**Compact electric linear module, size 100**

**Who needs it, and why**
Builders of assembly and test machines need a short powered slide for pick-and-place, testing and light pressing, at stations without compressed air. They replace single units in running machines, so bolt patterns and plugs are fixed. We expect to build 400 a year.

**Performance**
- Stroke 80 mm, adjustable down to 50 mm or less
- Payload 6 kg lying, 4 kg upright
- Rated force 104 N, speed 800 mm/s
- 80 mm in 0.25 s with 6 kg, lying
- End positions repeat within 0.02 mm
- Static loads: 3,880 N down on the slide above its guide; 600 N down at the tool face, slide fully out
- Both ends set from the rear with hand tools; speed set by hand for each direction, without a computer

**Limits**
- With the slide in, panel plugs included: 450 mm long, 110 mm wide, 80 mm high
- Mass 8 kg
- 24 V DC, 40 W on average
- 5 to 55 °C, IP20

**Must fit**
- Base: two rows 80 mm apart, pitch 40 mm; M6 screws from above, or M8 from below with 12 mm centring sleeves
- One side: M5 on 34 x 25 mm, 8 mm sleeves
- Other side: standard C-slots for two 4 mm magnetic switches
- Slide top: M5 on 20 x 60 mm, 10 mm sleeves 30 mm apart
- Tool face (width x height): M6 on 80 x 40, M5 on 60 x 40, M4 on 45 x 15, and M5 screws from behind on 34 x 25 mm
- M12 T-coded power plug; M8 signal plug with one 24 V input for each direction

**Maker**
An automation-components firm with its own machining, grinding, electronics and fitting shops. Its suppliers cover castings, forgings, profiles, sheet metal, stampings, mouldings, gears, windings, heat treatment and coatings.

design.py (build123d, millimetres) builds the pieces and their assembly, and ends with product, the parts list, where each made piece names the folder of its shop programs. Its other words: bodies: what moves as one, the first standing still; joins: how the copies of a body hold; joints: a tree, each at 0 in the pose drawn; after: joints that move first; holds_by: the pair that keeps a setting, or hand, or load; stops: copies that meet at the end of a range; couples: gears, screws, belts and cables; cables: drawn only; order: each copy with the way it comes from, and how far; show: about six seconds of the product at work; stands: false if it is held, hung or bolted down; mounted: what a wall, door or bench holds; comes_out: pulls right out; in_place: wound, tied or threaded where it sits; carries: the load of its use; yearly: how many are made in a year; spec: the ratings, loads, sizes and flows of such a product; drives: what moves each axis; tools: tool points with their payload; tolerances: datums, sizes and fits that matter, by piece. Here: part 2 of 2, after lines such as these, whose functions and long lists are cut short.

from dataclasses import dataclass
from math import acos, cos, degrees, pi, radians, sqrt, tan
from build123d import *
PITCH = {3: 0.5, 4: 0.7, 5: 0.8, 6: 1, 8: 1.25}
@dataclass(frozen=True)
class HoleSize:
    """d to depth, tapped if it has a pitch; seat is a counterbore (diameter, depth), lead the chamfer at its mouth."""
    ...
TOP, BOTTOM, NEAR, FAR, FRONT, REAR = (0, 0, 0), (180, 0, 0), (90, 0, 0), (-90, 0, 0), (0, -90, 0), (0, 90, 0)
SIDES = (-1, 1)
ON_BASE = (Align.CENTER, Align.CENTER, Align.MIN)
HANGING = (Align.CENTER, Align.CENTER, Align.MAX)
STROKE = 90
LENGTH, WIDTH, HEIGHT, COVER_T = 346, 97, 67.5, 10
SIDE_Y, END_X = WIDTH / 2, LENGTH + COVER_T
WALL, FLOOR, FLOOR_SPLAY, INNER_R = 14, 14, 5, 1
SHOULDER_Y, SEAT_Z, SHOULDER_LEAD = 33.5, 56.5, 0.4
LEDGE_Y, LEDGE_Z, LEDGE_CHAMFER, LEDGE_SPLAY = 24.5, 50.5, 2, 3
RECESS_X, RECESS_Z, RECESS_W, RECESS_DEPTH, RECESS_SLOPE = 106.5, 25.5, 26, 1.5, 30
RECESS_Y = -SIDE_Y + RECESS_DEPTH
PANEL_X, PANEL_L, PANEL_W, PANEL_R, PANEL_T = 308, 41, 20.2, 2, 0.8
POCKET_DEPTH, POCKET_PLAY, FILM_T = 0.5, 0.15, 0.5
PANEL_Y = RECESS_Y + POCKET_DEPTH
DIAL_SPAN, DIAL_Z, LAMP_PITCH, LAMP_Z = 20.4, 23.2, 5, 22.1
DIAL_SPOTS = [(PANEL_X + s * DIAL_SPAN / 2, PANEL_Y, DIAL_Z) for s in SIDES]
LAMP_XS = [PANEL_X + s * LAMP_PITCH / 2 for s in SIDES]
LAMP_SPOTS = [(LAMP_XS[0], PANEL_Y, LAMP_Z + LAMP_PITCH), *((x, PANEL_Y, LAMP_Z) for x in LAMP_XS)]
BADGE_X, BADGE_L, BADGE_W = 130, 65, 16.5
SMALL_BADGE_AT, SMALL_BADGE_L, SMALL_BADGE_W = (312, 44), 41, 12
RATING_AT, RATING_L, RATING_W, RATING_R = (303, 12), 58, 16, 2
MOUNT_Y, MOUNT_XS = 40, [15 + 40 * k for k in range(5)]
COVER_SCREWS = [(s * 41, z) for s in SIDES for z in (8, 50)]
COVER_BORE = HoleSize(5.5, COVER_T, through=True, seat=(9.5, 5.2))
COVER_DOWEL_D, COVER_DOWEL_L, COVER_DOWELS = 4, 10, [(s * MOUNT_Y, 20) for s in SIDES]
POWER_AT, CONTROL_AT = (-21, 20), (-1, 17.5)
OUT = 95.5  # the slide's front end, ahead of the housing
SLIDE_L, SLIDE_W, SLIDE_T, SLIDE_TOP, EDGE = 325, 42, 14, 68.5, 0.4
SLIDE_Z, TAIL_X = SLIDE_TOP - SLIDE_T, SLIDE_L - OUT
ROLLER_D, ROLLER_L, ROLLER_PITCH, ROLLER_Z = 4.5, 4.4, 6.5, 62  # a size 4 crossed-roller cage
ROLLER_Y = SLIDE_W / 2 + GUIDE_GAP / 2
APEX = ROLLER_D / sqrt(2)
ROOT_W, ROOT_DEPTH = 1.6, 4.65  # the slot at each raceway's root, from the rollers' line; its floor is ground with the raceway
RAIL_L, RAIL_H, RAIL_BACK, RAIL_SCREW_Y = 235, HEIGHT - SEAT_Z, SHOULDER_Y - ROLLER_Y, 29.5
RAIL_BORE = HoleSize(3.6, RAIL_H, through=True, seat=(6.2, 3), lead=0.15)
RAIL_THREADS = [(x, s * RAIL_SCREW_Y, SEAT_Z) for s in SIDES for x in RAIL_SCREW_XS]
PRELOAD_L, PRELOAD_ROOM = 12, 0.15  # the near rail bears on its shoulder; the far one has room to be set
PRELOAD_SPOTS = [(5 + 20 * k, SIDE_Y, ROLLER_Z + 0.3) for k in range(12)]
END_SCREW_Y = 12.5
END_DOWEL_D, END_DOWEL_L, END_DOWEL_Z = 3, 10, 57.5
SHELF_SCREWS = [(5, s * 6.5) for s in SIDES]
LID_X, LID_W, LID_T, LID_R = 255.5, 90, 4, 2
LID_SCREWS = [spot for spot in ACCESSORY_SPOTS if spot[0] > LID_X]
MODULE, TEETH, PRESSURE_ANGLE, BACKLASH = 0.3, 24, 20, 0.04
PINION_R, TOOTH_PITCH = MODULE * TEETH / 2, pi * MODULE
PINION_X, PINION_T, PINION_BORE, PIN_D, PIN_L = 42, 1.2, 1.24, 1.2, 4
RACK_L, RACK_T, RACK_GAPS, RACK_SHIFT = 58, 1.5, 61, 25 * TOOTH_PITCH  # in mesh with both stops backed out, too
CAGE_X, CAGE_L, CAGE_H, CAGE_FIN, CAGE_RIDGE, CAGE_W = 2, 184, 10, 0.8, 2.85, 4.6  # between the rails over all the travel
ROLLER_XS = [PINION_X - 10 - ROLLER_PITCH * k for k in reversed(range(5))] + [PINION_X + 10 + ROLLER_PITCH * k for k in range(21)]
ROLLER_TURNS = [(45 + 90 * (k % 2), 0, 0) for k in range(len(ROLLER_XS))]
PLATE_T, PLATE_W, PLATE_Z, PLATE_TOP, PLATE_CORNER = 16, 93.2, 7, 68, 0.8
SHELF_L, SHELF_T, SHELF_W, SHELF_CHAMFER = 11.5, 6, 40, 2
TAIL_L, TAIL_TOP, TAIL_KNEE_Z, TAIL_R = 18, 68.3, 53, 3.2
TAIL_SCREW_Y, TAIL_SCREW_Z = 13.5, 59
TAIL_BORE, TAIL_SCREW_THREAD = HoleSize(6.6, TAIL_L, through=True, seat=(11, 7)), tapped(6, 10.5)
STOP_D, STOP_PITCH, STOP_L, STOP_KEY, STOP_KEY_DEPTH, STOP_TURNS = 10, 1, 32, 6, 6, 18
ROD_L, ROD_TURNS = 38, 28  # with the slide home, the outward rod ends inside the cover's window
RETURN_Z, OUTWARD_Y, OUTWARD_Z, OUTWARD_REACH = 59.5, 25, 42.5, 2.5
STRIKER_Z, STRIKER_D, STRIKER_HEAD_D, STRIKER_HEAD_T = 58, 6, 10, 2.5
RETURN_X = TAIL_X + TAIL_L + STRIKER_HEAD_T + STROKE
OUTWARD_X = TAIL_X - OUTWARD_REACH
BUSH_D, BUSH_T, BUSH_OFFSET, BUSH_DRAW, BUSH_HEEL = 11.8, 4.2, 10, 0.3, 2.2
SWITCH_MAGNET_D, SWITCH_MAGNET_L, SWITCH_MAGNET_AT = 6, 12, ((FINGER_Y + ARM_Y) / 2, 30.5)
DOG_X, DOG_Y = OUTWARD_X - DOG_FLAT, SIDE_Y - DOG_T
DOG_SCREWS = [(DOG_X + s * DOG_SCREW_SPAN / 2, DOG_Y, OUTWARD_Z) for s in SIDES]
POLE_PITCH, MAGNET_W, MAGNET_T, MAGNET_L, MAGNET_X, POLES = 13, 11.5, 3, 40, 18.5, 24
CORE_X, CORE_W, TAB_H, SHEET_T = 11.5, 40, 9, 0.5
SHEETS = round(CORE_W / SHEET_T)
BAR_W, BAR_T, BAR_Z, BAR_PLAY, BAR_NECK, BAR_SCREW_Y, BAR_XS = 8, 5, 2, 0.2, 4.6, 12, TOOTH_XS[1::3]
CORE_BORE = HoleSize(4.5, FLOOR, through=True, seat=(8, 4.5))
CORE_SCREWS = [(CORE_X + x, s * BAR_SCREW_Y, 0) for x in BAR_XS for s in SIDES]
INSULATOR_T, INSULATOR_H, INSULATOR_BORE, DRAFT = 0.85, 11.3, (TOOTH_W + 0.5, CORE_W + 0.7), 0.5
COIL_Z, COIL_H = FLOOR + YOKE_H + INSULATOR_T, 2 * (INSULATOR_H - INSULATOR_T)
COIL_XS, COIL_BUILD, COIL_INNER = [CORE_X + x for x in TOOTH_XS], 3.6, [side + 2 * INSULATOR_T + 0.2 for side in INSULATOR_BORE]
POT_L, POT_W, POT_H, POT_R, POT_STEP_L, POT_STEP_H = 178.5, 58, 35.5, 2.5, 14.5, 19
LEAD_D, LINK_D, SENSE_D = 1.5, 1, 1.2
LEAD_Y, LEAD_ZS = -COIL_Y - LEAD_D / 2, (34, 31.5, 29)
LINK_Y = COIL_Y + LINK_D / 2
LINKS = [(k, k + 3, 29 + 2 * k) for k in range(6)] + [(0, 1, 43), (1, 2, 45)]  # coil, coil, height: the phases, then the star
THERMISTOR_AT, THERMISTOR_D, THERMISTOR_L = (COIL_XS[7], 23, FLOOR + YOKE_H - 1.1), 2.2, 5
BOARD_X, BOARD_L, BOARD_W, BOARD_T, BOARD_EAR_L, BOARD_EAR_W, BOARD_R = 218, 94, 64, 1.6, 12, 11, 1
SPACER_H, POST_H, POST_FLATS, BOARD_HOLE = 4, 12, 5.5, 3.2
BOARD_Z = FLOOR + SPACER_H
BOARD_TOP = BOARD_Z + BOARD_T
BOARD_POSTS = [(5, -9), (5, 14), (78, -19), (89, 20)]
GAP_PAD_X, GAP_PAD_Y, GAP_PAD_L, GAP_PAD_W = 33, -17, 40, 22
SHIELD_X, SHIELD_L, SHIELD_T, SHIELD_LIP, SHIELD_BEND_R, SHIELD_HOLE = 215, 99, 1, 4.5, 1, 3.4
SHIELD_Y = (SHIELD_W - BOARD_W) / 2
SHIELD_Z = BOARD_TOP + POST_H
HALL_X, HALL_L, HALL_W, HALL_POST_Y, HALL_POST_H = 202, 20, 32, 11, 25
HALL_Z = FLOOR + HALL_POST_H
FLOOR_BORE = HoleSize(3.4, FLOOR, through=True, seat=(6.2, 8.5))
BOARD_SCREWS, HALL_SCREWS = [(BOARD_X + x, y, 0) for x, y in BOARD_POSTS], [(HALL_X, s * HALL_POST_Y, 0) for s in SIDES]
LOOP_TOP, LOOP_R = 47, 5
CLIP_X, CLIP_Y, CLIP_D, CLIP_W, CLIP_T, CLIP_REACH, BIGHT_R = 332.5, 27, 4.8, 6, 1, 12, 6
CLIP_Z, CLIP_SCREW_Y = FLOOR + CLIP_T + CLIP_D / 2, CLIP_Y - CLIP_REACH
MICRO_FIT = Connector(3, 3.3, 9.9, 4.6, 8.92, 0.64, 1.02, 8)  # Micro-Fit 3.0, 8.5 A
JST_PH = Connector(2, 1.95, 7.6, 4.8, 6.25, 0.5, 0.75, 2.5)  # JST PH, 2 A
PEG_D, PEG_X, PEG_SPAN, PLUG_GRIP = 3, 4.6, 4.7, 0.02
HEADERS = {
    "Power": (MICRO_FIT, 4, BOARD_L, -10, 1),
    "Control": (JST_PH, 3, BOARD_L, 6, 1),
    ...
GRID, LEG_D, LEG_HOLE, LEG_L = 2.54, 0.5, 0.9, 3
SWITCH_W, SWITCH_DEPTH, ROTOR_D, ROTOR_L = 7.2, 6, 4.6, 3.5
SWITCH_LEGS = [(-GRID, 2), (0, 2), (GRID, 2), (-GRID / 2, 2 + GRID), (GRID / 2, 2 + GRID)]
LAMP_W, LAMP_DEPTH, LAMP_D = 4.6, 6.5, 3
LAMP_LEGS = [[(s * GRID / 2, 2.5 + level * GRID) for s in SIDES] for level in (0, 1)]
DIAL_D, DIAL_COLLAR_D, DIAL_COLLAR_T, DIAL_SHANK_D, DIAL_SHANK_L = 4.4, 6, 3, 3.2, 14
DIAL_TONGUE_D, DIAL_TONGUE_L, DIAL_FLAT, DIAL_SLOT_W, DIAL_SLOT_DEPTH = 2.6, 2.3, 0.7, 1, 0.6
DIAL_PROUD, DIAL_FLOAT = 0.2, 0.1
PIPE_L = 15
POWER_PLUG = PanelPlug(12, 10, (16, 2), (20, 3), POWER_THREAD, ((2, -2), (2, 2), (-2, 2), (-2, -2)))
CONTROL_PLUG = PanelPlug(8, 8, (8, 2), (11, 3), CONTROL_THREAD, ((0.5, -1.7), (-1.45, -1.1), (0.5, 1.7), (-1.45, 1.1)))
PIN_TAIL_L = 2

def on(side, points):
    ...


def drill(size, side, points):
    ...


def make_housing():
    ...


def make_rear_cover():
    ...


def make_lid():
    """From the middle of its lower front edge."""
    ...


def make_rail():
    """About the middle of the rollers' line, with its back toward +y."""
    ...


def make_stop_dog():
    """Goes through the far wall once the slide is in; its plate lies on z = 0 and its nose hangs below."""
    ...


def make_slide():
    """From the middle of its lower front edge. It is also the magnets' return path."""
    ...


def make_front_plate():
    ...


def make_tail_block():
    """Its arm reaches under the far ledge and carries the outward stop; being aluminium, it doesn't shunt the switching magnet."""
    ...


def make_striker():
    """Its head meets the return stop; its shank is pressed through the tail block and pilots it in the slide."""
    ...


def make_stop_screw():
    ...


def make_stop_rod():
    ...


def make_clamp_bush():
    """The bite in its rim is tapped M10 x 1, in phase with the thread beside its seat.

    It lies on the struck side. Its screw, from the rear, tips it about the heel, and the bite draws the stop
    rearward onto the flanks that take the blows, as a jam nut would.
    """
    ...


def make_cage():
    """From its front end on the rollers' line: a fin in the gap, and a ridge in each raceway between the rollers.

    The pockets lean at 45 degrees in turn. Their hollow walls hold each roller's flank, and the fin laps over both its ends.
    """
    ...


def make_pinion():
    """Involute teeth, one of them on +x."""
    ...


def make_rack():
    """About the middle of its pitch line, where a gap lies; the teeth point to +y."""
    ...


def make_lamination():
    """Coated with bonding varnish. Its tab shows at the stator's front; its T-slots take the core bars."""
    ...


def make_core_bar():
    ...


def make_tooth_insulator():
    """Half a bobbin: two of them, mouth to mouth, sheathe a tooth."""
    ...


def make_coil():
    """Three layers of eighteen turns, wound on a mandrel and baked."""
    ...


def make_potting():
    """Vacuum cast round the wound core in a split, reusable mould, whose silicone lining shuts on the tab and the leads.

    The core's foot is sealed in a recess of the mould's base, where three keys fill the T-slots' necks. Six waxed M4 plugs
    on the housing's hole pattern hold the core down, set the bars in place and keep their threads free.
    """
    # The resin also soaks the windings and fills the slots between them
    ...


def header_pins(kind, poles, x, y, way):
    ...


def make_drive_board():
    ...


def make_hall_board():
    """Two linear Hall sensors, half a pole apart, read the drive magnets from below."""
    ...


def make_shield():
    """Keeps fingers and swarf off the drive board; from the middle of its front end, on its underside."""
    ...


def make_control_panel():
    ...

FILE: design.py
def make_dial():
    """z = 0 is the panel's back. The collar keeps it behind the panel, and the flat on its tongue turns the switch.

    A groove from the screwdriver slot to the rim points at the step that is set.
    """
    with BuildPart() as dial:
        Cylinder(DIAL_D / 2, PANEL_T + DIAL_PROUD, align=ON_BASE)
        Cylinder(DIAL_D / 2, DIAL_FLOAT, align=HANGING)
        with Locations((0, 0, -DIAL_FLOAT)):
            Cylinder(DIAL_COLLAR_D / 2, DIAL_COLLAR_T, align=HANGING)
        Cylinder(DIAL_SHANK_D / 2, DIAL_SHANK_L, align=HANGING)
        Cylinder(DIAL_TONGUE_D / 2, DIAL_SHANK_L + DIAL_TONGUE_L, align=HANGING)
        with Locations((0, DIAL_FLAT, -DIAL_SHANK_L)):
            Box(DIAL_D, DIAL_D, DIAL_TONGUE_L, align=(Align.CENTER, Align.MIN, Align.MAX), mode=Mode.SUBTRACT)
        with Locations((0, 0, PANEL_T + DIAL_PROUD)):
            Box(DIAL_SLOT_W, DIAL_COLLAR_D, DIAL_SLOT_DEPTH, align=HANGING, mode=Mode.SUBTRACT)
            Box(DIAL_D, DIAL_SLOT_W, DIAL_SLOT_DEPTH, align=(Align.MAX, Align.CENTER, Align.MAX), mode=Mode.SUBTRACT)
    return dial.part


def make_badge():
    with BuildPart() as badge:
        with BuildSketch():
            SlotOverall(BADGE_L, BADGE_W)
        extrude(amount=FILM_T)
    return badge.part


def make_small_badge():
    with BuildPart() as badge:
        with BuildSketch():
            SlotOverall(SMALL_BADGE_L, SMALL_BADGE_W)
        extrude(amount=FILM_T)
    return badge.part


def make_rating_plate():
    with BuildPart() as plate:
        with BuildSketch():
            RectangleRounded(RATING_L, RATING_W, RATING_R)
        extrude(amount=FILM_T)
    return plate.part


# ---------------------------------------------------------------- bought parts

CAP_HEAD, CAP_KEY = {3: 5.5, 4: 7, 5: 8.5, 6: 10}, {3: 2.5, 4: 3, 5: 4, 6: 5}


def cut_socket(z, key, depth):
    with BuildSketch(Plane.XY.offset(z), mode=Mode.PRIVATE) as socket:
        RegularPolygon(key / 2, 6, major_radius=False)
    extrude(socket.sketch, amount=-depth, mode=Mode.SUBTRACT)


def make_cap_screw(d, length):
    with BuildPart() as screw:
        Cylinder(CAP_HEAD[d] / 2, d, align=ON_BASE)
        Cylinder(d / 2, length, align=HANGING)
        chamfer([screw.edges().filter_by(GeomType.CIRCLE).sort_by(Axis.Z)[k] for k in (0, -1)], d / 10)
        cut_socket(d, CAP_KEY[d], 0.55 * d)
    return screw.part


def make_button_screw():
    """ISO 7380 M3 x 6."""
    with BuildPart() as screw:
        with BuildSketch(Plane.XZ):
            with BuildLine():
                Polyline((1.2, 1.65), (0, 1.65), (0, -6), (1.2, -6), (1.5, -5.7), (1.5, 0), (2.85, 0), (2.85, 0.3))
                RadiusArc((2.85, 0.3), (1.2, 1.65), -3)
            make_face()
        revolve(axis=Axis.Z)
        cut_socket(1.65, 2, 1.1)
    return screw.part


def make_countersunk_screw():
    """ISO 10642 M5 x 12."""
    with BuildPart() as screw:
        Cone(2.5, 5.6, 3.1, align=HANGING)
        Cylinder(2.5, 12, align=HANGING)
        chamfer(screw.edges().sort_by(Axis.Z)[0], 0.5)
        cut_socket(0, 3, 2)
    return screw.part


def make_set_screw():
    with BuildPart() as screw:
        Cylinder(2, PRELOAD_L, align=HANGING)
        chamfer(screw.edges().sort_by(Axis.Z)[0], 0.5)
        cut_socket(0, 2, 2.5)
    return screw.part


def make_round(d, length, edge):
    """Dowels, rollers, round magnets and light pipes, standing on z = 0."""
    with BuildPart() as piece:
        Cylinder(d / 2, length, align=ON_BASE)
        chamfer(piece.edges().filter_by(GeomType.CIRCLE), edge)
    return piece.part


def make_magnet():
    """Magnetised through its thickness; neighbours are glued on with opposite poles down."""
    with BuildPart() as magnet:
        Box(MAGNET_W, MAGNET_L, MAGNET_T, align=HANGING)
        fillet(magnet.edges().filter_by(Axis.Y), 0.9)
    return magnet.part


def standoff_depth(height):
    return min(height / 2, 8)


def make_standoff(height):
    """Tapped M3 from both ends."""
    with BuildPart() as standoff:
        Cylinder(0.59 * POST_FLATS, height, align=ON_BASE)
        chamfer(standoff.edges().filter_by(GeomType.CIRCLE), 0.08 * POST_FLATS)
        with BuildSketch():
            RegularPolygon(POST_FLATS / 2, 6, major_radius=False, rotation=30)
        extrude(amount=height, mode=Mode.INTERSECT)
        with Locations((0, 0, 0), (0, 0, height - standoff_depth(height))):
            Cylinder(1.5, standoff_depth(height), align=ON_BASE, mode=Mode.SUBTRACT)
    return standoff.part


def make_spacer():
    with BuildPart() as spacer:
        Cylinder(3, SPACER_H, align=ON_BASE)
        Hole(BOARD_HOLE / 2)
    return spacer.part


def make_gap_pad():
    """As the drive board squeezes it."""
    with BuildPart() as pad:
        Box(GAP_PAD_L, GAP_PAD_W, SPACER_H, align=ON_BASE)
    return pad.part


def make_lead_clip():
    """From the underside of its doubled foot, at the screw; its loop lies toward +y."""
    with BuildPart() as clip:
        with BuildSketch(Plane.YZ):
            with Locations((-CLIP_W / 2, 0)):
                Rectangle(CLIP_W / 2 + CLIP_REACH, 2 * CLIP_T, align=Align.MIN)
            with Locations((CLIP_REACH, CLIP_Z - FLOOR)):
                Circle(CLIP_D / 2 + CLIP_T)
                Circle(CLIP_D / 2, mode=Mode.SUBTRACT)
        extrude(amount=CLIP_W / 2, both=True)
        Hole(BOARD_HOLE / 2)
    return clip.part


def plug_section(kind, poles, grip=0):
    """The plug's nose across its way in, with the rib that keys it."""
    with BuildSketch(Plane.YZ) as section:
        with Locations((0, kind.height / 2)):
            Rectangle(kind.width(poles) - 1.4 + grip, kind.height - 1.6 + grip)
        with Locations((0, kind.height - 0.8)):
            Rectangle(1.2, 0.8)
    return section.sketch


def make_header(kind, poles, upright=False):
    """Its mouth is at x = 0 and faces +x. It lies on the board, or stands on its back."""
    # The Micro-Fit's pegs, which snap into the board, are left off
    with BuildPart() as header:
        Box(kind.depth, kind.width(poles), kind.height, align=(Align.MAX, Align.CENTER, Align.MIN))
        extrude(plug_section(kind, poles), amount=kind.depth - 3, dir=(-1, 0, 0), mode=Mode.SUBTRACT)
        legs = on(REAR, [(-kind.depth, y, kind.height / 2) for y in kind.ways(poles)]) if upright else header_pins(kind, poles, 0, 0, 1)
        with Locations(*legs):
            Cylinder(kind.pin / 2, LEG_L, align=HANGING)
    return header.part


def make_plug(kind, poles):
    with BuildPart() as plug:
        extrude(plug_section(kind, poles, PLUG_GRIP), amount=kind.depth - 3, dir=(-1, 0, 0))
        with Locations((0, 0, kind.height / 2)):
            Box(kind.reach, kind.width(poles) - 0.6, kind.height - 0.6, align=(Align.MIN, Align.CENTER, Align.CENTER))
    return plug.part


def make_speed_switch():
    """From the foot of its face, which looks to -y."""
    with BuildPart() as switch:
        Box(SWITCH_W, SWITCH_DEPTH, SWITCH_W, align=(Align.CENTER, Align.MIN, Align.MIN))
        drill(HoleSize(ROTOR_D + 0.1, ROTOR_L, through=True, lead=0), NEAR, [(0, 0, SWITCH_W / 2)])
        with Locations(*SWITCH_LEGS):
            Cylinder(LEG_D / 2, LEG_L, align=HANGING)
    return switch.part


def make_switch_rotor():
    with BuildPart() as rotor:
        Cylinder(ROTOR_D / 2, ROTOR_L, align=HANGING)
        with BuildSketch():
            Circle(DIAL_TONGUE_D / 2 + 0.1)
            with Locations((0, DIAL_FLAT + 0.05)):
                Rectangle(ROTOR_D, ROTOR_D, align=(Align.CENTER, Align.MIN), mode=Mode.SUBTRACT)
        extrude(amount=-DIAL_TONGUE_L, mode=Mode.SUBTRACT)
    return rotor.part


def make_lamp(levels):
    """Flat-topped 3 mm LEDs, flush in an angled holder; from the foot of its face, which looks to -y."""
    with BuildPart() as lamp:
        Box(LAMP_W, LAMP_DEPTH, levels * LAMP_PITCH, align=(Align.CENTER, Align.MIN, Align.MIN))
        drill(HoleSize(LAMP_D, 0.1, through=True, lead=0), NEAR, [(0, 0, (k + 0.5) * LAMP_PITCH) for k in range(levels)])
        with Locations(*[leg for level in LAMP_LEGS[:levels] for leg in level]):
            Cylinder(LEG_D / 2, LEG_L, align=HANGING)
    return lamp.part


def make_plug_shell(plug):
    """The hexagon seats on z = 0, and the cable's socket comes from +z."""
    with BuildPart() as shell:
        with BuildSketch():
            RegularPolygon(plug.hexagon[0] / 2, 6, major_radius=False)
        extrude(amount=plug.hexagon[1])
        Cylinder(plug.collar[0] / 2, plug.hexagon[1] + plug.collar[1], align=ON_BASE)
        Cylinder(plug.thread / 2, plug.hexagon[1] + plug.collar[1] + plug.barrel, align=ON_BASE)
        Cylinder(plug.tail.d / 2, COVER_T - 1, align=HANGING)
        chamfer([shell.edges().filter_by(GeomType.CIRCLE).sort_by(Axis.Z)[k] for k in (0, -1)], 0.5)
        Hole(plug.thread / 2 - 1.2)
    return shell.part


def make_plug_insert(plug):
    face = plug.hexagon[1] + plug.collar[1] + 2
    with BuildPart() as insert:
        with Locations((0, 0, 1 - COVER_T)):
            Cylinder(plug.thread / 2 - 1.2, COVER_T - 1 + face, align=ON_BASE)
        with Locations(*plug.pins):
            Hole(0.5)
        with Locations((plug.thread / 2 - 1.8, 0, face)):  # coding rib
            Box(0.8, 1, plug.barrel - 3, align=ON_BASE)
    return insert.part


def make_plug_pins(plug):
    with BuildPart() as pins:
        with Locations(*[(x, y, 1 - COVER_T - PIN_TAIL_L) for x, y in plug.pins]):
            Cylinder(0.5, PIN_TAIL_L + COVER_T + plug.hexagon[1] + plug.collar[1] + plug.barrel - 3, align=ON_BASE)
    return pins.part


# ---------------------------------------------------------------- assembly


def header_place(name):
    _, _, x, y, way = HEADERS[name]
    return Location((BOARD_X + x, y, BOARD_TOP), (0, 0, 90 - 90 * way))


HALL_SOCKET = Location((HALL_X + JST_PH.height / 2, 0, HALL_Z - JST_PH.depth), (0, 90, 0)) * Rot(180, 0, 0)

if __name__ == "__main__":
    rail, cage, pinion, rack, magnet = make_rail(), make_cage(), make_pinion(), make_rack(), make_magnet()
    lamination, core_bar, insulator, coil = make_lamination(), make_core_bar(), make_tooth_insulator(), make_coil()
    bush, dial, switch, rotor = make_clamp_bush(), make_dial(), make_speed_switch(), make_switch_rotor()
    roller, pin, pipe = make_round(ROLLER_D, ROLLER_L, 0.25), make_round(PIN_D, PIN_L, 0.1), make_round(LAMP_D, PIPE_L, 0.3)
    cover_dowel, spacer, post, hall_post = make_round(COVER_DOWEL_D, COVER_DOWEL_L, 0.4), make_spacer(), make_standoff(POST_H), make_standoff(HALL_POST_H)
    m3x10, m3x14, m3x16, m4x10, m4x12, m4x16, m5x16, m6x20 = (make_cap_screw(*size) for size in ((3, 10), (3, 14), (3, 16), (4, 10), (4, 12), (4, 16), (5, 16), (6, 20)))
    button_screw, dog_screw, set_screw = make_button_screw(), make_countersunk_screw(), make_set_screw()
    hall_plug = make_plug(JST_PH, 4)
    return_clamp, outward_clamp = (-BUSH_OFFSET, RETURN_Z), (OUTWARD_Y - BUSH_OFFSET, OUTWARD_Z)
    power_place, control_place = Location((END_X, *POWER_AT), REAR), Location((END_X, *CONTROL_AT), REAR)
    assembly = Compound(children=[
        Location((0, 0, 0)) * make_housing(),  # Housing-1
        Location((LENGTH, 0, 0)) * make_rear_cover(),  # Rear cover-1
        *[Location((LENGTH - 6, y, z), REAR) * cover_dowel for y, z in COVER_DOWELS],  # Cover dowel
        *[Location((END_X - COVER_BORE.seat[1], y, z), REAR) * m5x16 for y, z in COVER_SCREWS],  # Cover screw, thread lock
        *[Location((RAIL_L / 2, s * ROLLER_Y, ROLLER_Z), (0, 0, 90 - 90 * s)) * rail for s in SIDES],  # Rail
        *[Location((x, y, HEIGHT - RAIL_BORE.seat[1])) * m3x14 for x, y, _ in RAIL_THREADS],  # Rail screw, thread lock
        *[Location((x, ROLLER_Y + RAIL_BACK + PRELOAD_L, z), FAR) * set_screw for x, _, z in PRELOAD_SPOTS],  # Preload screw, thread lock
        Location((DOG_X, DOG_Y, OUTWARD_Z), FAR) * make_stop_dog(),  # Stop dog-1
        *[Location((x, SIDE_Y, z), FAR) * dog_screw for x, _, z in DOG_SCREWS],  # Dog screw, thread lock
        Location((-OUT, 0, SLIDE_Z)) * make_slide(),  # Slide-1
        *[Location((MAGNET_X - OUT + k * POLE_PITCH, 0, SLIDE_Z)) * magnet for k in range(POLES)],  # Motor magnet
        Location((-OUT, 0, 0)) * make_front_plate(),  # Front plate-1
        Location((-OUT - END_DOWEL_L / 2, 0, END_DOWEL_Z), REAR) * make_round(END_DOWEL_D, END_DOWEL_L, 0.3),  # Plate dowel-1
        *[Location((5.7 - OUT - PLATE_T, s * END_SCREW_Y, ROLLER_Z), FRONT) * m5x16 for s in SIDES],  # Plate screw, thread lock
        *[Location((x - OUT, y, SLIDE_Z - SHELF_T), BOTTOM) * m4x12 for x, y in SHELF_SCREWS],  # Shelf screw, thread lock
        Location((TAIL_X, 0, 0)) * make_tail_block(),  # Tail block-1
        *[Location((TAIL_X + TAIL_L - TAIL_BORE.seat[1], s * TAIL_SCREW_Y, TAIL_SCREW_Z), REAR) * m6x20 for s in SIDES],  # Tail screw, thread lock
        Location((TAIL_X + TAIL_L, 0, STRIKER_Z), REAR) * make_striker(),  # Striker-1
        Location((TAIL_X + TAIL_L, *SWITCH_MAGNET_AT), FRONT) * make_round(SWITCH_MAGNET_D, SWITCH_MAGNET_L, 0.15),  # Switching magnet-1
        Location((RETURN_X, 0, RETURN_Z), REAR) * make_stop_screw(),  # Stop screw-1
        Location((OUTWARD_X, OUTWARD_Y, OUTWARD_Z), REAR) * make_stop_rod(),  # Stop rod-1
        *[place * bush for place in on(FRONT, [(LENGTH, *return_clamp), (TAIL_X, *outward_clamp)])],  # Clamp bush
        Location((END_X, *return_clamp), REAR) * make_cap_screw(5, 10),  # Clamp screw-1
        Location((TAIL_X + TAIL_L, *outward_clamp), REAR) * make_cap_screw(5, 20),  # Rod clamp screw-1
        *[Location((CAGE_X, s * ROLLER_Y, ROLLER_Z)) * cage for s in SIDES],  # Cage
        *[Location((x, s * ROLLER_Y, ROLLER_Z), turn) * Pos(0, 0, -ROLLER_L / 2) * roller for s in SIDES for x, turn in zip(ROLLER_XS, ROLLER_TURNS)],  # Roller
        *[Location((PINION_X, s * ROLLER_Y, ROLLER_Z), (0, 0, 90)) * pinion for s in SIDES],  # Pinion
        *[Location((PINION_X, s * ROLLER_Y, ROLLER_Z - PIN_L / 2)) * pin for s in SIDES],  # Pinion pin
        *[Location((PINION_X - RACK_SHIFT, s * (ROLLER_Y - PINION_R), ROLLER_Z), (0, 0, 90 - 90 * s)) * rack for s in SIDES],  # Slide rack
        *[Location((PINION_X + RACK_SHIFT, s * (ROLLER_Y + PINION_R), ROLLER_Z), (0, 0, 90 + 90 * s)) * rack for s in SIDES],  # Rail rack
        *[Location((CORE_X, CORE_W / 2 - k * SHEET_T, FLOOR), NEAR) * lamination for k in range(SHEETS)],  # Stator lamination
        *[Location((CORE_X + x, 0, FLOOR + BAR_Z)) * core_bar for x in BAR_XS],  # Core bar
        *[Location((x, y, CORE_BORE.seat[1]), BOTTOM) * m4x16 for x, y, _ in CORE_SCREWS],  # Core screw, thread lock
        *[Location((x, 0, COIL_Z + z), side) * insulator for z, side in ((-INSULATOR_T, TOP), (COIL_H + INSULATOR_T, BOTTOM)) for x in COIL_XS],  # Tooth insulator
        *[Location((x, 0, COIL_Z)) * coil for x in COIL_XS],  # Motor coil
        Location(THERMISTOR_AT, FRONT) * make_round(THERMISTOR_D, THERMISTOR_L, 0.5),  # Thermistor-1
        Location((CORE_X, 0, FLOOR)) * make_potting(),  # Potting resin-1
        *[Location((HALL_X, s * HALL_POST_Y, FLOOR)) * hall_post for s in SIDES],  # Hall standoff
        Location((HALL_X, 0, HALL_Z)) * make_hall_board(),  # Hall board-1
        HALL_SOCKET * make_header(JST_PH, 4, upright=True),  # Hall board header-1
        *[Location((HALL_X, s * HALL_POST_Y, HALL_Z + BOARD_T)) * button_screw for s in SIDES],  # Hall screw, thread lock
        *[Location((x, y, FLOOR_BORE.seat[1]), BOTTOM) * m3x10 for x, y, _ in HALL_SCREWS],  # Standoff screw, thread lock
        Location((BOARD_X + GAP_PAD_X, GAP_PAD_Y, FLOOR)) * make_gap_pad(),  # Thermal gap pad-1
        *[Location((BOARD_X + x, y, FLOOR)) * spacer for x, y in BOARD_POSTS],  # Board spacer
        Location((BOARD_X, 0, BOARD_Z)) * make_drive_board(),  # Drive board-1
        *[Location((BOARD_X + x, y, BOARD_TOP)) * post for x, y in BOARD_POSTS],  # Shield standoff
        Location((SHIELD_X, SHIELD_Y, SHIELD_Z)) * make_shield(),  # Shield-1
        *[Location((BOARD_X + x, y, SHIELD_Z + SHIELD_T)) * button_screw for x, y in BOARD_POSTS],  # Shield screw, thread lock
        *[Location((x, y, FLOOR_BORE.seat[1]), BOTTOM) * m3x16 for x, y, _ in BOARD_SCREWS],  # Board screw, thread lock
        header_place("Power") * make_header(*HEADERS["Power"][:2]),  # Power header-1
        header_place("Control") * make_header(*HEADERS["Control"][:2]),  # Control header-1
        header_place("Motor") * make_header(*HEADERS["Motor"][:2]),  # Motor header-1
        header_place("Hall") * make_header(*HEADERS["Hall"][:2]),  # Hall header-1
        header_place("Thermistor") * make_header(*HEADERS["Thermistor"][:2]),  # Thermistor header-1
        header_place("Power") * make_plug(*HEADERS["Power"][:2]),  # Power plug-1
        header_place("Control") * make_plug(*HEADERS["Control"][:2]),  # Control plug-1
        header_place("Motor") * make_plug(*HEADERS["Motor"][:2]),  # Motor plug-1
        *[place * hall_plug for place in (header_place("Hall"), HALL_SOCKET)],  # Hall plug
        header_place("Thermistor") * make_plug(*HEADERS["Thermistor"][:2]),  # Thermistor plug-1
        *[Location((x, -BOARD_W / 2, BOARD_TOP)) * switch for x, _, _ in DIAL_SPOTS],  # Speed switch
        *[Location((x, -BOARD_W / 2, z), NEAR) * rotor for x, _, z in DIAL_SPOTS],  # Switch rotor
        Location((LAMP_XS[0], -BOARD_W / 2, BOARD_TOP)) * make_lamp(2),  # Learn and error lamp-1
        Location((LAMP_XS[1], -BOARD_W / 2, BOARD_TOP)) * make_lamp(1),  # Power lamp-1
        *[place * dial for place in on(NEAR, DIAL_SPOTS)],  # Speed dial
        *[Location((x, y - PANEL_T, z), FAR) * pipe for x, y, z in LAMP_SPOTS],  # Light pipe
        Location((PANEL_X, PANEL_Y, RECESS_Z), NEAR) * make_control_panel(),  # Control panel-1
        Location((BADGE_X, RECESS_Y, RECESS_Z), NEAR) * make_badge(),  # Badge-1
        Location((SMALL_BADGE_AT[0], SIDE_Y - POCKET_DEPTH, SMALL_BADGE_AT[1]), FAR) * make_small_badge(),  # Small badge-1
        Location((RATING_AT[0], SIDE_Y - POCKET_DEPTH, RATING_AT[1]), FAR) * make_rating_plate(),  # Rating plate-1
        power_place * make_plug_shell(POWER_PLUG),  # M12 connector shell-1
        power_place * make_plug_insert(POWER_PLUG),  # M12 connector insert-1
        power_place * make_plug_pins(POWER_PLUG),  # M12 connector contacts-1
        control_place * make_plug_shell(CONTROL_PLUG),  # M8 connector shell-1
        control_place * make_plug_insert(CONTROL_PLUG),  # M8 connector insert-1
        control_place * make_plug_pins(CONTROL_PLUG),  # M8 connector contacts-1
        Location((CLIP_X, CLIP_SCREW_Y, FLOOR)) * make_lead_clip(),  # Lead clip-1
        Location((CLIP_X, CLIP_SCREW_Y, FLOOR + 2 * CLIP_T)) * m3x10,  # Clip screw, thread lock-1
        Location((LID_X, 0, HEIGHT)) * make_lid(),  # Lid-1
        *[Location((x, y, HEIGHT + LID_T)) * m4x10 for x, y, _ in LID_SCREWS],  # Lid screw, thread lock
    ])

# ---------------------------------------------------------------- product


def copies(name, last, first=1):
    return [f"{name}-{k}" for k in range(first, last + 1)]


def locked(name, count):
    return copies(f"{name} screw, thread lock", count)


def put(names, way, travel):
    return {"put": names if isinstance(names, list) else [names], "from": way, "travel": travel}


def made(folder, material, finish, **more):
    return {"folder": folder, "material": material, "finish": finish, **more}


def bought(name, material, finish, grams, **more):
    return {"bought": name, "material": material, "finish": finish, "grams": grams, **more}


def thread(male, d, pitch, start, end):
    return {"male": male, "d": d, "pitch": pitch, "from": list(start), "to": list(end)}


def standoff(height, grams):
    threads = [thread(False, 3, PITCH[3], (0, 0, z), (0, 0, z + way * standoff_depth(height))) for z, way in ((0, 1), (height, -1))]
    return bought(f"hexagon standoff M3 x {height}, female-female, {POST_FLATS} across flats, brass", "brass", "brass", grams, threads=threads)


def stop(folder, length):
    return made(folder, "alloy steel 42CrMo4", "blackened steel", threads=[thread(True, STOP_D, STOP_PITCH, (0, 0, 0), (0, 0, length))])


def turns_out(depth):
    """Degrees that screw a stop right out to the rear."""
    return -360 * (depth / STOP_PITCH + 1)


def panel_plug(size, plug, name, grams):
    tail = thread(True, plug.tail.d, plug.tail.pitch, (0, 0, 0), (0, 0, 1 - COVER_T))
    return {
        f"{size} connector shell": bought(name, "brass, nickel plated", "nickel", grams, threads=[tail]),
        f"{size} connector insert": bought(name, "pa66", "black plastic", grams / 10),
        f"{size} connector contacts": bought(name, "brass, gold plated", "gold", 0.7),
    }


def connector_pair(name):
    kind, poles = HEADERS[name][:2]
    family, colour = ("Micro-Fit 3.0, 8.5 A", "black plastic") if kind is MICRO_FIT else ("JST PH, 2 A", "white plastic")
    return {
        f"{name} header": bought(f"angled board header {family}, {poles} poles", "pa66", colour, 0.3 * poles),
        f"{name} plug": bought(f"keyed crimp plug {family}, {poles} poles", "pa66", colour, 0.3 * poles),
    }


def wire(d, colour, *stations):
    return {"d": d, "finish": colour, "through": [["frame", list(at), list(way)] for at, way in stations]}


def service_loop(start, end):
    """A lead's slack, as an arch: the drive board can come back by 25, until its shield comes off and its front plugs lie behind the slide."""
    (x0, y0, z0), (x1, y1, z1) = start, end
    r, climb = (x1 - x0) / 4, Vector(0, y1 - y0, LOOP_TOP - z0)
    rise = [(Vector(x0 + r, y0, z0) + climb.normalized() * run, climb.normalized()) for run in (r, climb.length - r)]
    fall = [((x1 - r, y1, z), DOWN) for z in (LOOP_TOP - r, z1 + r)]
    return (start, BACK), *rise, ((x0 + 2 * r, y1, LOOP_TOP), BACK), *fall, (end, BACK)


def hall_loop(y, z, end, r=3.5):
    """The slack in a Hall lead, laid round the far standoff: the Hall board lies on the stator while it is plugged in."""
    far = HALL_POST_Y + 2 * r
    down = [((HALL_X, y, HALL_PLUG_Z), DOWN), ((HALL_X, y, z + r), DOWN), ((HALL_X - r, y, z), AHEAD), ((HALL_X - 2 * r, y + r, z), TO_FAR)]
    around = [((HALL_X - 2 * r, HALL_POST_Y, z), TO_FAR), ((HALL_X, far, z), BACK), ((HALL_X + 2 * r, HALL_POST_Y, z), TO_NEAR)]
    return *down, *around, (end, BACK)


def cover_loop(start, end, off, angle):
    """A lead's slack, as a flat bight: it is plugged in while the cover stands 35 behind the housing, and clipped down once that is on.

    In the clip it lies off the bundle's middle, at an angle from +y.
    """
    (x0, y0, z0), (x1, y1, z1), r = start, end, LOOP_R
    spot = Vector(off, 0).rotate(Axis.Z, angle)
    y, z, bend = CLIP_Y + spot.X, CLIP_Z + spot.Y, BIGHT_R + spot.X
    front, rear = (CLIP_X + s * CLIP_W / 2 for s in SIDES)
    out = [((x0 - r, y0 + r, z0), TO_FAR), ((rear + bend, y - bend, z), TO_FAR), ((rear, y, z), AHEAD)]
    back = [((front, y, z), AHEAD), ((front - bend, y - bend, z), TO_NEAR), ((x1 + r, y1 + r, z1), TO_NEAR)]
    return (start, AHEAD), *out, *back, (end, AHEAD)


def plug_ends(name):
    """Where the leads enter a plug on the drive board, from -y to +y."""
    kind, poles, x, y, way = HEADERS[name]
    return [(BOARD_X + x + way * kind.reach, y + across, BOARD_TOP + kind.height / 2) for across in kind.ways(poles)]


def pin_tails(plug, at):
    """Where the leads of pins 1 to 4 leave a panel plug, into which they come potted."""
    return [(LENGTH + 1 - PIN_TAIL_L, at[0] + y, at[1] - x) for x, y in plug.pins]


def flanks(x, y, z, toward):
    """A point on each flank of the raceway round a rollers' line; toward is the way in y to its root."""
    return [[x, y + toward * APEX / 2, z + s * APEX / 2] for s in SIDES]


def raceway_tolerances(x, y, z, toward):
    """Both flanks, which the preload needs parallel, and the floor that sets the rack's mesh."""
    return [*({"at": at, "place": 0.004, "ra": 0.2} for at in flanks(x, y, z, toward)), {"at": [x, y + toward * ROOT_DEPTH, z], "place": 0.01}]


UP, DOWN, AHEAD, BACK, TO_NEAR, TO_FAR = [0, 0, 1], [0, 0, -1], [-1, 0, 0], [1, 0, 0], [0, -1, 0], [0, 1, 0]
ROLLERS = [copies("Roller", k * len(ROLLER_XS), (k - 1) * len(ROLLER_XS) + 1) for k in (1, 2)]
LAMINATIONS, MAGNETS, COILS = copies("Stator lamination", SHEETS), copies("Motor magnet", POLES), copies("Motor coil", 9)
BOARD_PARTS = [f"{name} header-1" for name in HEADERS] + ["Learn and error lamp-1", "Power lamp-1"]
GUIDE_SIDES = [(1, "near", -1, TO_NEAR), (2, "far", 1, TO_FAR)]
CAGE_NAME = f"crossed-roller cage size 4, {len(ROLLER_XS)} captive rollers {ROLLER_D} grade G2, with cage control pinion"
RACK_NAME = f"toothed strip for cage control, module {MODULE}, {RACK_L} long"
SWITCH_NAME = "rotary code switch, BCD, 10 detents, angled, 7.2 x 7.2"
PLATED, GROUND, BRIGHT = "#d2d0d4 nickel", "#e6e4e8 steel", "#dedee2 zinc steel"
STATOR_END, HALL_PLUG_Z = CORE_X + POT_L, HALL_Z - JST_PH.depth - JST_PH.reach
TOOL_AT = [-OUT - PLATE_T, 0, 40.5]

product = {
    "name": "Compact electric linear module ELP 100, linear motor axis",
    "yearly": 400,
    "pieces": {
        "Housing": made("housing", "aluminium 6063-T6", PLATED),
        "Rear cover": made("rear_cover", "aluminium 7075-T6", PLATED, threads=[thread(False, STOP_D, STOP_PITCH, (COVER_T, 0, RETURN_Z), (0, 0, RETURN_Z))]),
        "Rail": made("rail", "bearing steel 100Cr6", GROUND),
        "Slide": made("slide", "bearing steel 100Cr6", GROUND),
        "Front plate": made("front_plate", "aluminium 6061-T6", "black anodised"),
        "Tail block": made("tail_block", "aluminium 7075-T6", PLATED, threads=[thread(False, STOP_D, STOP_PITCH, (TAIL_L, OUTWARD_Y, OUTWARD_Z), (0, OUTWARD_Y, OUTWARD_Z))]),
        "Striker": made("striker", "alloy steel 42CrMo4", GROUND),
        "Stop screw": stop("stop_screw", STOP_L),

        "Stop rod": stop("stop_rod", ROD_L),
        "Clamp bush": made("clamp_bush", "alloy steel 42CrMo4", "blackened steel"),
        "Stop dog": made("stop_dog", "alloy steel 42CrMo4", PLATED),
        "Stator lamination": made("lamination", "electrical steel M400-50A", "#a9a9b0 steel"),
        "Core bar": made("core_bar", "mild steel S235", "steel"),
        "Tooth insulator": made("tooth_insulator", "PBT-GF30 V0", "white plastic"),
        "Drive board": made("drive_board", "FR4", "green"),
        "Hall board": made("hall_board", "FR4", "green"),
        "Shield": made("shield", "aluminium 5052-H32", "black anodised"),
        "Lid": made("lid", "aluminium 6061-T6", "black anodised"),
        "Control panel": made("control_panel", "PC", "black plastic"),
        "Speed dial": made("speed_dial", "acetal (POM)", "white plastic"),
        "Badge": made("badge", "PC", "#1b4a86 plastic"),
        "Small badge": made("small_badge", "PC", "#1b4a86 plastic"),
        "Rating plate": made("rating_plate", "PC", "light grey plastic"),
        "Cover dowel": {"bought": "ISO2338 4x10"},
        "Plate dowel": {"bought": "ISO2338 3x10"},
        "Cover screw, thread lock": {"bought": "ISO4762 M5x16", "finish": BRIGHT},
        "Plate screw, thread lock": {"bought": "ISO4762 M5x16", "finish": BRIGHT},
        "Tail screw, thread lock": {"bought": "ISO4762 M6x20", "finish": BRIGHT},  # class 12.9, zinc flake
        "Clamp screw": {"bought": "ISO4762 M5x10"},
        "Rod clamp screw": {"bought": "ISO4762 M5x20"},
        "Core screw, thread lock": {"bought": "ISO4762 M4x16", "finish": BRIGHT},
        "Shelf screw, thread lock": {"bought": "ISO4762 M4x12", "finish": BRIGHT},
        "Rail screw, thread lock": {"bought": "ISO4762 M3x14", "finish": BRIGHT},
        "Board screw, thread lock": {"bought": "ISO4762 M3x16", "finish": BRIGHT},
        "Standoff screw, thread lock": {"bought": "ISO4762 M3x10", "finish": BRIGHT},
        "Clip screw, thread lock": {"bought": "ISO4762 M3x10", "finish": BRIGHT},
        "Lid screw, thread lock": {"bought": "ISO4762 M4x10", "finish": BRIGHT},
        "Preload screw, thread lock": {"bought": "ISO4026 M4x12"},
        "Dog screw, thread lock": {"bought": "ISO10642 M5x12", "finish": BRIGHT},
        "Hall screw, thread lock": {"bought": "ISO7380 M3x6", "finish": BRIGHT},
        "Shield screw, thread lock": {"bought": "ISO7380 M3x6", "finish": BRIGHT},
        "Switching magnet": {"bought": "MAGNET 6x12"},
        "Cage": bought(CAGE_NAME, "acetal (POM)", "black plastic", 2.6),
        "Roller": bought(CAGE_NAME, "bearing steel", GROUND, 0.55),
        "Pinion": bought(CAGE_NAME, "brass", "brass", 0.39),
        "Pinion pin": bought(CAGE_NAME, "bearing steel", GROUND, 0.04),  # a ground needle
        "Slide rack": bought(RACK_NAME, "stainless steel", "stainless steel", 0.67),
        "Rail rack": bought(RACK_NAME, "stainless steel", "stainless steel", 0.67),
        "Motor magnet": bought("neodymium block magnet N42SH 40 x 11.5 x 3, nickel plated", "neodymium", PLATED, 10.1),
        "Motor coil": bought("self-bonding enamelled copper winding wire 1.0, class F, 54 turns", "copper", "copper", 43),
        "Potting resin": bought("heat-conducting epoxy potting resin, black, V0", "epoxy", "#2c2d33 plastic", 155),
        "Thermistor": bought("NTC thermistor 10 k, bead 2.2 x 5, with leads", "epoxy", "black plastic", 0.04),
        "Hall standoff": standoff(HALL_POST_H, 4.8),
        "Shield standoff": standoff(POST_H, 2.1),
        "Board spacer": bought("round spacer M3 x 4, bore 3.2, outside 6, tinned brass", "brass, tinned", "steel", 0.7),
        "Thermal gap pad": bought("soft self-adhesive thermal pad 40 x 22 x 4.5, 3 W/mK", "silicone", "light blue rubber", 10),
        "Lead clip": bought(f"P-clip for a bundle of {CLIP_D}, {CLIP_W} wide, for an M3 screw, heat-stabilised", "pa66", "black plastic", 0.3),
        "Speed switch": bought(SWITCH_NAME, "pa66", "black plastic", 0.6),
        "Switch rotor": bought(SWITCH_NAME, "pa66", "white plastic", 0.1),
        "Learn and error lamp": bought("angled two-level LED indicator 3 mm, flat top, yellow and red, 2 V 5 mA", "pa66", "black plastic", 0.6),
        "Power lamp": bought("angled LED indicator 3 mm, flat top, green, 2 V 5 mA", "pa66", "black plastic", 0.3),
        "Light pipe": bought("light pipe 3 x 15", "PC", "clear", 0.1),
        "Hall board header": bought("upright board header JST PH, 2 A, 4 poles", "pa66", "white plastic", 0.5),
        **{key: piece for name in HEADERS for key, piece in connector_pair(name).items()},
        **panel_plug("M12", POWER_PLUG, "circular connector M12 T, 4 pins, male, panel, with potted leads, 63 V, 12 A", 22),
        **panel_plug("M8", CONTROL_PLUG, "circular connector M8 A, 4 pins, male, panel, with potted leads, 30 V, 3 A", 6),
    },
    "bodies": {
        "frame": ["Housing-1"],
        "slide": [
            "Slide-1", *MAGNETS, *copies("Slide rack", 2), "Front plate-1", "Plate dowel-1", *locked("Plate", 2), *locked("Shelf", 2),
            "Tail block-1", *locked("Tail", 2), "Striker-1", "Switching magnet-1", "Clamp bush-2", "Rod clamp screw-1",
        ],
        **{f"{side} cage": [f"Cage-{k}", f"Pinion pin-{k}", *ROLLERS[k - 1]] for k, side, _, _ in GUIDE_SIDES},
        **{f"{side} pinion": [f"Pinion-{k}"] for k, side, _, _ in GUIDE_SIDES},
        "return stop": ["Stop screw-1"],
        "outward stop": ["Stop rod-1"],
        "outward dial": ["Speed dial-1", "Switch rotor-1"],
        "return dial": ["Speed dial-2", "Switch rotor-2"],
    },
    "joins": [
        *[[name, "Housing-1", "press"] for name in copies("Cover dowel", 2)],
        ["Plate dowel-1", "Front plate-1", "press"],
        ["Striker-1", "Tail block-1", "press"],
        ["Switching magnet-1", "Tail block-1", "glue"],
        *[[name, "Slide-1", "glue"] for name in MAGNETS + copies("Slide rack", 2)],
        *[[f"Rail rack-{k}", f"Rail-{k}", "glue"] for k in (1, 2)],
        *[[a, b, "glue"] for a, b in zip(LAMINATIONS, LAMINATIONS[1:])],
        *[["Potting resin-1", name, "glue"] for name in (LAMINATIONS[0], LAMINATIONS[-1], "Thermistor-1", *COILS, *copies("Tooth insulator", 18))],
        *[[name, "Drive board-1", "solder"] for name in BOARD_PARTS + copies("Speed switch", 2) + copies("Board spacer", 4) + copies("Shield standoff", 4)],
        ["Hall board header-1", "Hall board-1", "solder"],
        ["Thermal gap pad-1", "Drive board-1", "glue"],
        # The plugs go in by hand and hold by their contacts and a latch or ramp that isn't drawn
        *[[f"{name} plug-1", f"{name} header-1", "press"] for name in HEADERS],
        ["Hall plug-2", "Hall board header-1", "press"],
        *[[f"{size} connector insert-1", f"{size} connector {part}-1", "press"] for size in ("M12", "M8") for part in ("shell", "contacts")],
        *[[name, "Housing-1", "glue"] for name in ("Control panel-1", "Badge-1", "Small badge-1", "Rating plate-1", *copies("Light pipe", 3))],
    ],
    "joints": [
        {"name": "stroke", "type": "slide", "on": "frame", "moves": "slide", "at": [RAIL_L / 2, 0, ROLLER_Z], "axis": AHEAD, "range": [-STROKE, 0]},
        *[
            {"name": f"{side} cage", "type": "slide", "on": "frame", "moves": f"{side} cage", "at": [RAIL_L / 2, s * ROLLER_Y, ROLLER_Z], "axis": AHEAD, "range": [-STROKE / 2, 0]}
            for _, side, s, _ in GUIDE_SIDES
        ],
        *[
            {"name": f"{side} pinion", "type": "hinge", "on": f"{side} cage", "moves": f"{side} pinion", "at": [PINION_X, s * ROLLER_Y, ROLLER_Z], "axis": [0, 0, -s]}
            for _, side, s, _ in GUIDE_SIDES
        ],
        # Both stops are headless, and can be turned further in than this, where their clamps no longer grip
        {
            "name": "return stop", "type": "screw", "on": "frame", "moves": "return stop", "at": [LENGTH, 0, RETURN_Z], "axis": AHEAD,
            "pitch": STOP_PITCH, "range": [turns_out(END_X - RETURN_X), 360 * STOP_TURNS], "comes_out": True, "holds_by": ["Clamp bush-1", "Stop screw-1"],
        },
        {
            "name": "outward stop", "type": "screw", "on": "slide", "moves": "outward stop", "at": [TAIL_X, OUTWARD_Y, OUTWARD_Z], "axis": AHEAD,
            "pitch": STOP_PITCH, "range": [turns_out(OUTWARD_REACH + TAIL_L), 360 * ROD_TURNS], "comes_out": True,
            "after": {"stroke": -STROKE}, "holds_by": ["Clamp bush-2", "Stop rod-1"],
        },
        *[
            {"name": name, "type": "hinge", "on": "frame", "moves": name, "at": list(at), "axis": TO_FAR, "holds_by": [f"Speed switch-{k}", f"Switch rotor-{k}"]}
            for k, name, at in zip((1, 2), ("outward dial", "return dial"), DIAL_SPOTS)
        ],
    ],
    "stops": [
        {"joint": "stroke", "at": 0, "between": ["Stop rod-1", "Stop dog-1"]},
        {"joint": "stroke", "at": -STROKE, "between": ["Striker-1", "Stop screw-1"]},
    ],
    "couples": [
        *[{"follows": f"{side} pinion", "drive": "stroke", "ratio": degrees(0.5 / PINION_R), "between": [f"Pinion-{k}", f"Slide rack-{k}"]} for k, side, _, _ in GUIDE_SIDES],
        *[{"follows": f"{side} cage", "drive": f"{side} pinion", "ratio": radians(PINION_R), "between": [f"Rail rack-{k}", f"Pinion-{k}"]} for k, side, _, _ in GUIDE_SIDES],
    ],
    # 17.8 N an ampere, 0.4 ohms and 3 mH a phase: the rated force takes 5.9 A at the crest, and 24 V drives that to 0.8 m/s.
    "drives": [{"joint": "stroke", "by": ["Motor coil-5", "Motor magnet-15"], "rated": 104, "peak": 104, "speed": 800, "brake": False}],
    "tools": [{"on": "Front plate-1", "at": TOOL_AT, "payload_kg": 6}],
    # Motor rail: 24 V, 1.6 A rated and 5.9 A at most, on M12 pins 4 and 2, by the power plug to the drive board's bridge.
    #   An outside safety relay cuts this rail for an emergency stop, and an outside chopper takes the braking energy.
    # Logic rail: 24 V, 0.06 A, on M12 pins 1 and 3; the board makes 12 V for the gate drivers and 3.3 V for controller and sensors.
    # When the motor rail fails, the controller brakes by shorting the windings through the lower transistors: 140 N at full speed,
    #   0.12 m/s of sinking with 4 kg upright. If both rails fail, a diode feeds it from the bus capacitors and the motor's own voltage.
    # Motor: three leads of 0.75 mm2 from the bridge, by the motor plug; three coils in series to a phase, in star.
    # Hall board: 3.3 V, ground, sine and cosine in four leads, to two converter inputs. Thermistor: a pair, to a third.
    # Retract, ground and extend: M8 pins 2, 3 and 4, by the control plug to two protected 24 V inputs. There is no holding brake.
    "cables": [
        *[
            wire(LEAD_D, f"{colour} plastic", *cover_loop(tail, end, 1.1, angle))
            for colour, tail, end, angle in zip(("brown", "white", "blue", "black"), pin_tails(POWER_PLUG, POWER_AT), plug_ends("Power"), (0, -90, 180, 90))
        ],
        *[
            wire(1, f"{colour} plastic", *cover_loop(tail, end, 1.8, angle))
            for colour, tail, end, angle in zip(("white", "blue", "black"), pin_tails(CONTROL_PLUG, CONTROL_AT)[1:], plug_ends("Control"), (135, -45, 45))
        ],
        *[
            wire(LEAD_D, f"{colour} plastic", ((x, LEAD_Y, z), BACK), *service_loop((STATOR_END, LEAD_Y, z), end))
            for colour, x, z, end in zip(("red", "yellow", "blue"), COIL_XS[6:], LEAD_ZS, plug_ends("Motor"))
        ],
        *[wire(LINK_D, "copper", ((COIL_XS[a], LINK_Y, z), BACK), ((COIL_XS[b], LINK_Y, z), BACK)) for a, b, z in LINKS],
        *[
            wire(SENSE_D / 2, "grey plastic", ((THERMISTOR_AT[0], y, THERMISTOR_AT[2]), BACK), *service_loop((STATOR_END, y, THERMISTOR_AT[2]), end))
            for y, end in zip([THERMISTOR_AT[1] + s * SENSE_D / 3 for s in SIDES], plug_ends("Thermistor"))
        ],
        *[
            wire(1, f"{colour} plastic", *hall_loop(y, z, end))
            for colour, y, z, end in zip(("red", "yellow", "green", "black"), JST_PH.ways(4), (16, 17.5, 19, 20.5), plug_ends("Hall"))
        ],
    ],
    "order": [
        put("Housing-1", UP, 80),
        put(copies("Cover dowel", 2), BACK, 15),
        {"group": "stator", "steps": [
            *[put(name, TO_NEAR, 10) for name in LAMINATIONS],
            put(copies("Core bar", 3), TO_NEAR, 50),
            put(copies("Tooth insulator", 9), UP, 30),
            put(COILS, UP, 30),
            put(copies("Tooth insulator", 18, 10), UP, 20),
            put("Thermistor-1", TO_FAR, 10),
            {"put": ["Potting resin-1"], "in_place": "poured"},
        ]},
        put("@stator", AHEAD, 200),
        put(locked("Core", 6), DOWN, 25),
        {"group": "drive", "steps": [
            put("Drive board-1", UP, 10),
            put(copies("Board spacer", 4) + ["Thermal gap pad-1"], DOWN, 10),
            put(BOARD_PARTS + copies("Shield standoff", 4), UP, 10),
            *[put([f"Speed switch-{k}", f"Switch rotor-{k}"], UP, 10) for k in (1, 2)],
        ]},
        {"put": ["@drive"], "path": [[0, 2, 0.6], [140, 0, 0]]},
        put(locked("Board", 4), DOWN, 30),
        # The channel is still open from above, with neither shield nor slide over the three front sockets.
        *[{"put": [f"{name} plug-1"], "path": [[-9, 0, 0], [0, inward, 55]]} for name, inward in (("Motor", 10), ("Thermistor", -8), ("Hall", 0))],
        {"group": "hall", "steps": [
            put("Hall board-1", UP, 10),
            put("Hall board header-1", DOWN, 10),
            put("Hall plug-2", DOWN, 10),
            put(copies("Hall standoff", 2), DOWN, 10),
            put(locked("Hall", 2), UP, 15),
        ]},
        put("@hall", UP, 60),
        put(locked("Standoff", 2), DOWN, 25),
        {"put": ["Shield-1"], "path": [[0, 0, 5], [140, 0, 0]]},
        put(locked("Shield", 4), UP, 45),
        {"group": "guide", "steps": [
            put("Slide-1", UP, 20),
            put(MAGNETS, DOWN, 10),
            *[
                step
                for k, side, _, way in GUIDE_SIDES
                for step in (
                    put(f"Slide rack-{k}", way, 10),
                    put([f"Cage-{k}", *ROLLERS[k - 1], f"Pinion-{k}", f"Pinion pin-{k}"], way, 10),
                    {"group": f"{side} rail", "steps": [put(f"Rail-{k}", UP, 10), put(f"Rail rack-{k}", [0, -way[1], 0], 10)]},
                    put(f"@{side} rail", way, 10),
                )
            ],
        ]},
        # A fixture is screwed to the slide's table threads and holds both rails in against the cages by pins in their end counterbores.
        # Its guide rods stand in the housing's mounting holes, and jack screws let it down against the magnets' pull of 1.1 kN.
        put("@guide", UP, 25),
        put(locked("Rail", 24), UP, 20),  # those of the far rail are tightened last, when the preload is set
        put(locked("Preload", 12), TO_FAR, 20),
        put("Stop dog-1", TO_FAR, 30),
        put(locked("Dog", 2), TO_FAR, 15),
        {"group": "tail", "steps": [
            put("Tail block-1", UP, 10),
            put("Striker-1", BACK, 25),
            put("Switching magnet-1", BACK, 15),
            put("Clamp bush-2", AHEAD, 10),
            put("Stop rod-1", BACK, 25),
            put("Rod clamp screw-1", BACK, 25),
        ]},
        put("@tail", BACK, 130),
        put(locked("Tail", 2), BACK, 125),
        put(["Power plug-1", "Control plug-1"], BACK, 45),  # through the open rear end, with the cover on their slack
        {"group": "cover", "steps": [
            put("Rear cover-1", UP, 10),
            *[put([f"{size} connector {part}-1" for part in ("shell", "insert", "contacts")], BACK, 15) for size in ("M12", "M8")],
            put("Clamp bush-1", AHEAD, 10),
            put("Stop screw-1", BACK, 25),
            put("Clamp screw-1", BACK, 15),
        ]},
        put("@cover", BACK, 35),
        put(locked("Cover", 4), BACK, 25),
        {"put": ["Lead clip-1"], "path": [[0, -CLIP_REACH, 1], [0, 0, 55]]},  # round all seven leads, through the top window with the slide out
        put(locked("Clip", 1), UP, 65),
        put("Lid-1", UP, 20),
        put(locked("Lid", 4), UP, 20),
        {"group": "plate", "steps": [put("Front plate-1", UP, 10), put("Plate dowel-1", BACK, 20)]},
        put("@plate", AHEAD, 20),
        put(locked("Plate", 2), AHEAD, 25),
        put(locked("Shelf", 2), DOWN, 50),
        put(copies("Speed dial", 2) + copies("Light pipe", 3), TO_NEAR, 25),
        put(["Control panel-1", "Badge-1"], TO_NEAR, 10),
        put(["Small badge-1", "Rating plate-1"], TO_FAR, 10),
    ],
    "show": [
        {"move": {"stroke": -STROKE}, "seconds": 1.2},
        {"move": {"stroke": 0}, "seconds": 1.2},
        {"move": {"outward dial": 108, "return dial": 108}, "seconds": 0.8},
        *[{"move": {"stroke": end}, "seconds": 0.7} for end in (-STROKE, 0, -STROKE, 0)],
    ],
    "tolerances": {
        "Housing": {
            "general": "ISO 2768-mK",
            "datums": [[LENGTH / 2, 0, 0], [MOUNT_XS[0], -MOUNT_Y, 2], [MOUNT_XS[-1], -MOUNT_Y, 2]],
            "features": [
                *[{"at": [x, -MOUNT_Y, 2], "size": "H7", "position": 0.04} for x in (MOUNT_XS[0], MOUNT_XS[-1])],
                *[{"at": [RAIL_L / 2, s * (LEDGE_Y + 2), SEAT_Z], "place": 0.02} for s in SIDES],  # cut in one pass: flat and parallel within 0.005 along the rails
                {"at": [RAIL_L / 2, -SHOULDER_Y, ROLLER_Z], "place": 0.02},  # straight within 0.005
                {"at": [RAIL_L / 2, 0, FLOOR], "place": 0.05},
            ],
        },
        "Rail": {
            "general": "ISO 2768-mK",
            "datums": [[0, RAIL_BACK / 2, SEAT_Z - ROLLER_Z], [0, RAIL_BACK, 0]],
            "features": raceway_tolerances(0, 0, 0, 1),
        },
        "Slide": {
            "general": "ISO 2768-mK",
            "datums": [[SLIDE_L / 2, 0, 0], flanks(SLIDE_L / 2, -ROLLER_Y, ROLLER_Z - SLIDE_Z, 1)[0]],
            "features": [feature for s in SIDES for feature in raceway_tolerances(SLIDE_L / 2, s * ROLLER_Y, ROLLER_Z - SLIDE_Z, -s)],
        },
    },
    # With the module upright the payload is 4 kg, and nothing holds the slide without power.
    "carries": [{"on": ["Front plate-1"], "newtons": 60}],
    "stands": False,
    "mounted": ["Housing-1"],
    "spec": {
        "grams": 7300,
        "size": [None, WIDTH, HEIGHT + LID_T + 4],  # over the heads of the lid's M4 screws
        "volts": 24,
        "watts": 40,
        "ip": 20,
        "ambient": 55,
        "celsius": [5, 55],
        "work": [{"drive": "stroke", "by": "motor", "out": "stroke", "travel": STROKE, "newtons": 104, "rated": 104}],
        "loads": [
            {"on": "Slide-1", "newtons": 3880, "way": DOWN, "at": [CAGE_X + CAGE_L / 2, 0, SLIDE_TOP]},
            {"on": "Front plate-1", "newtons": 600, "way": DOWN, "at": TOOL_AT},
        ],
    },
}
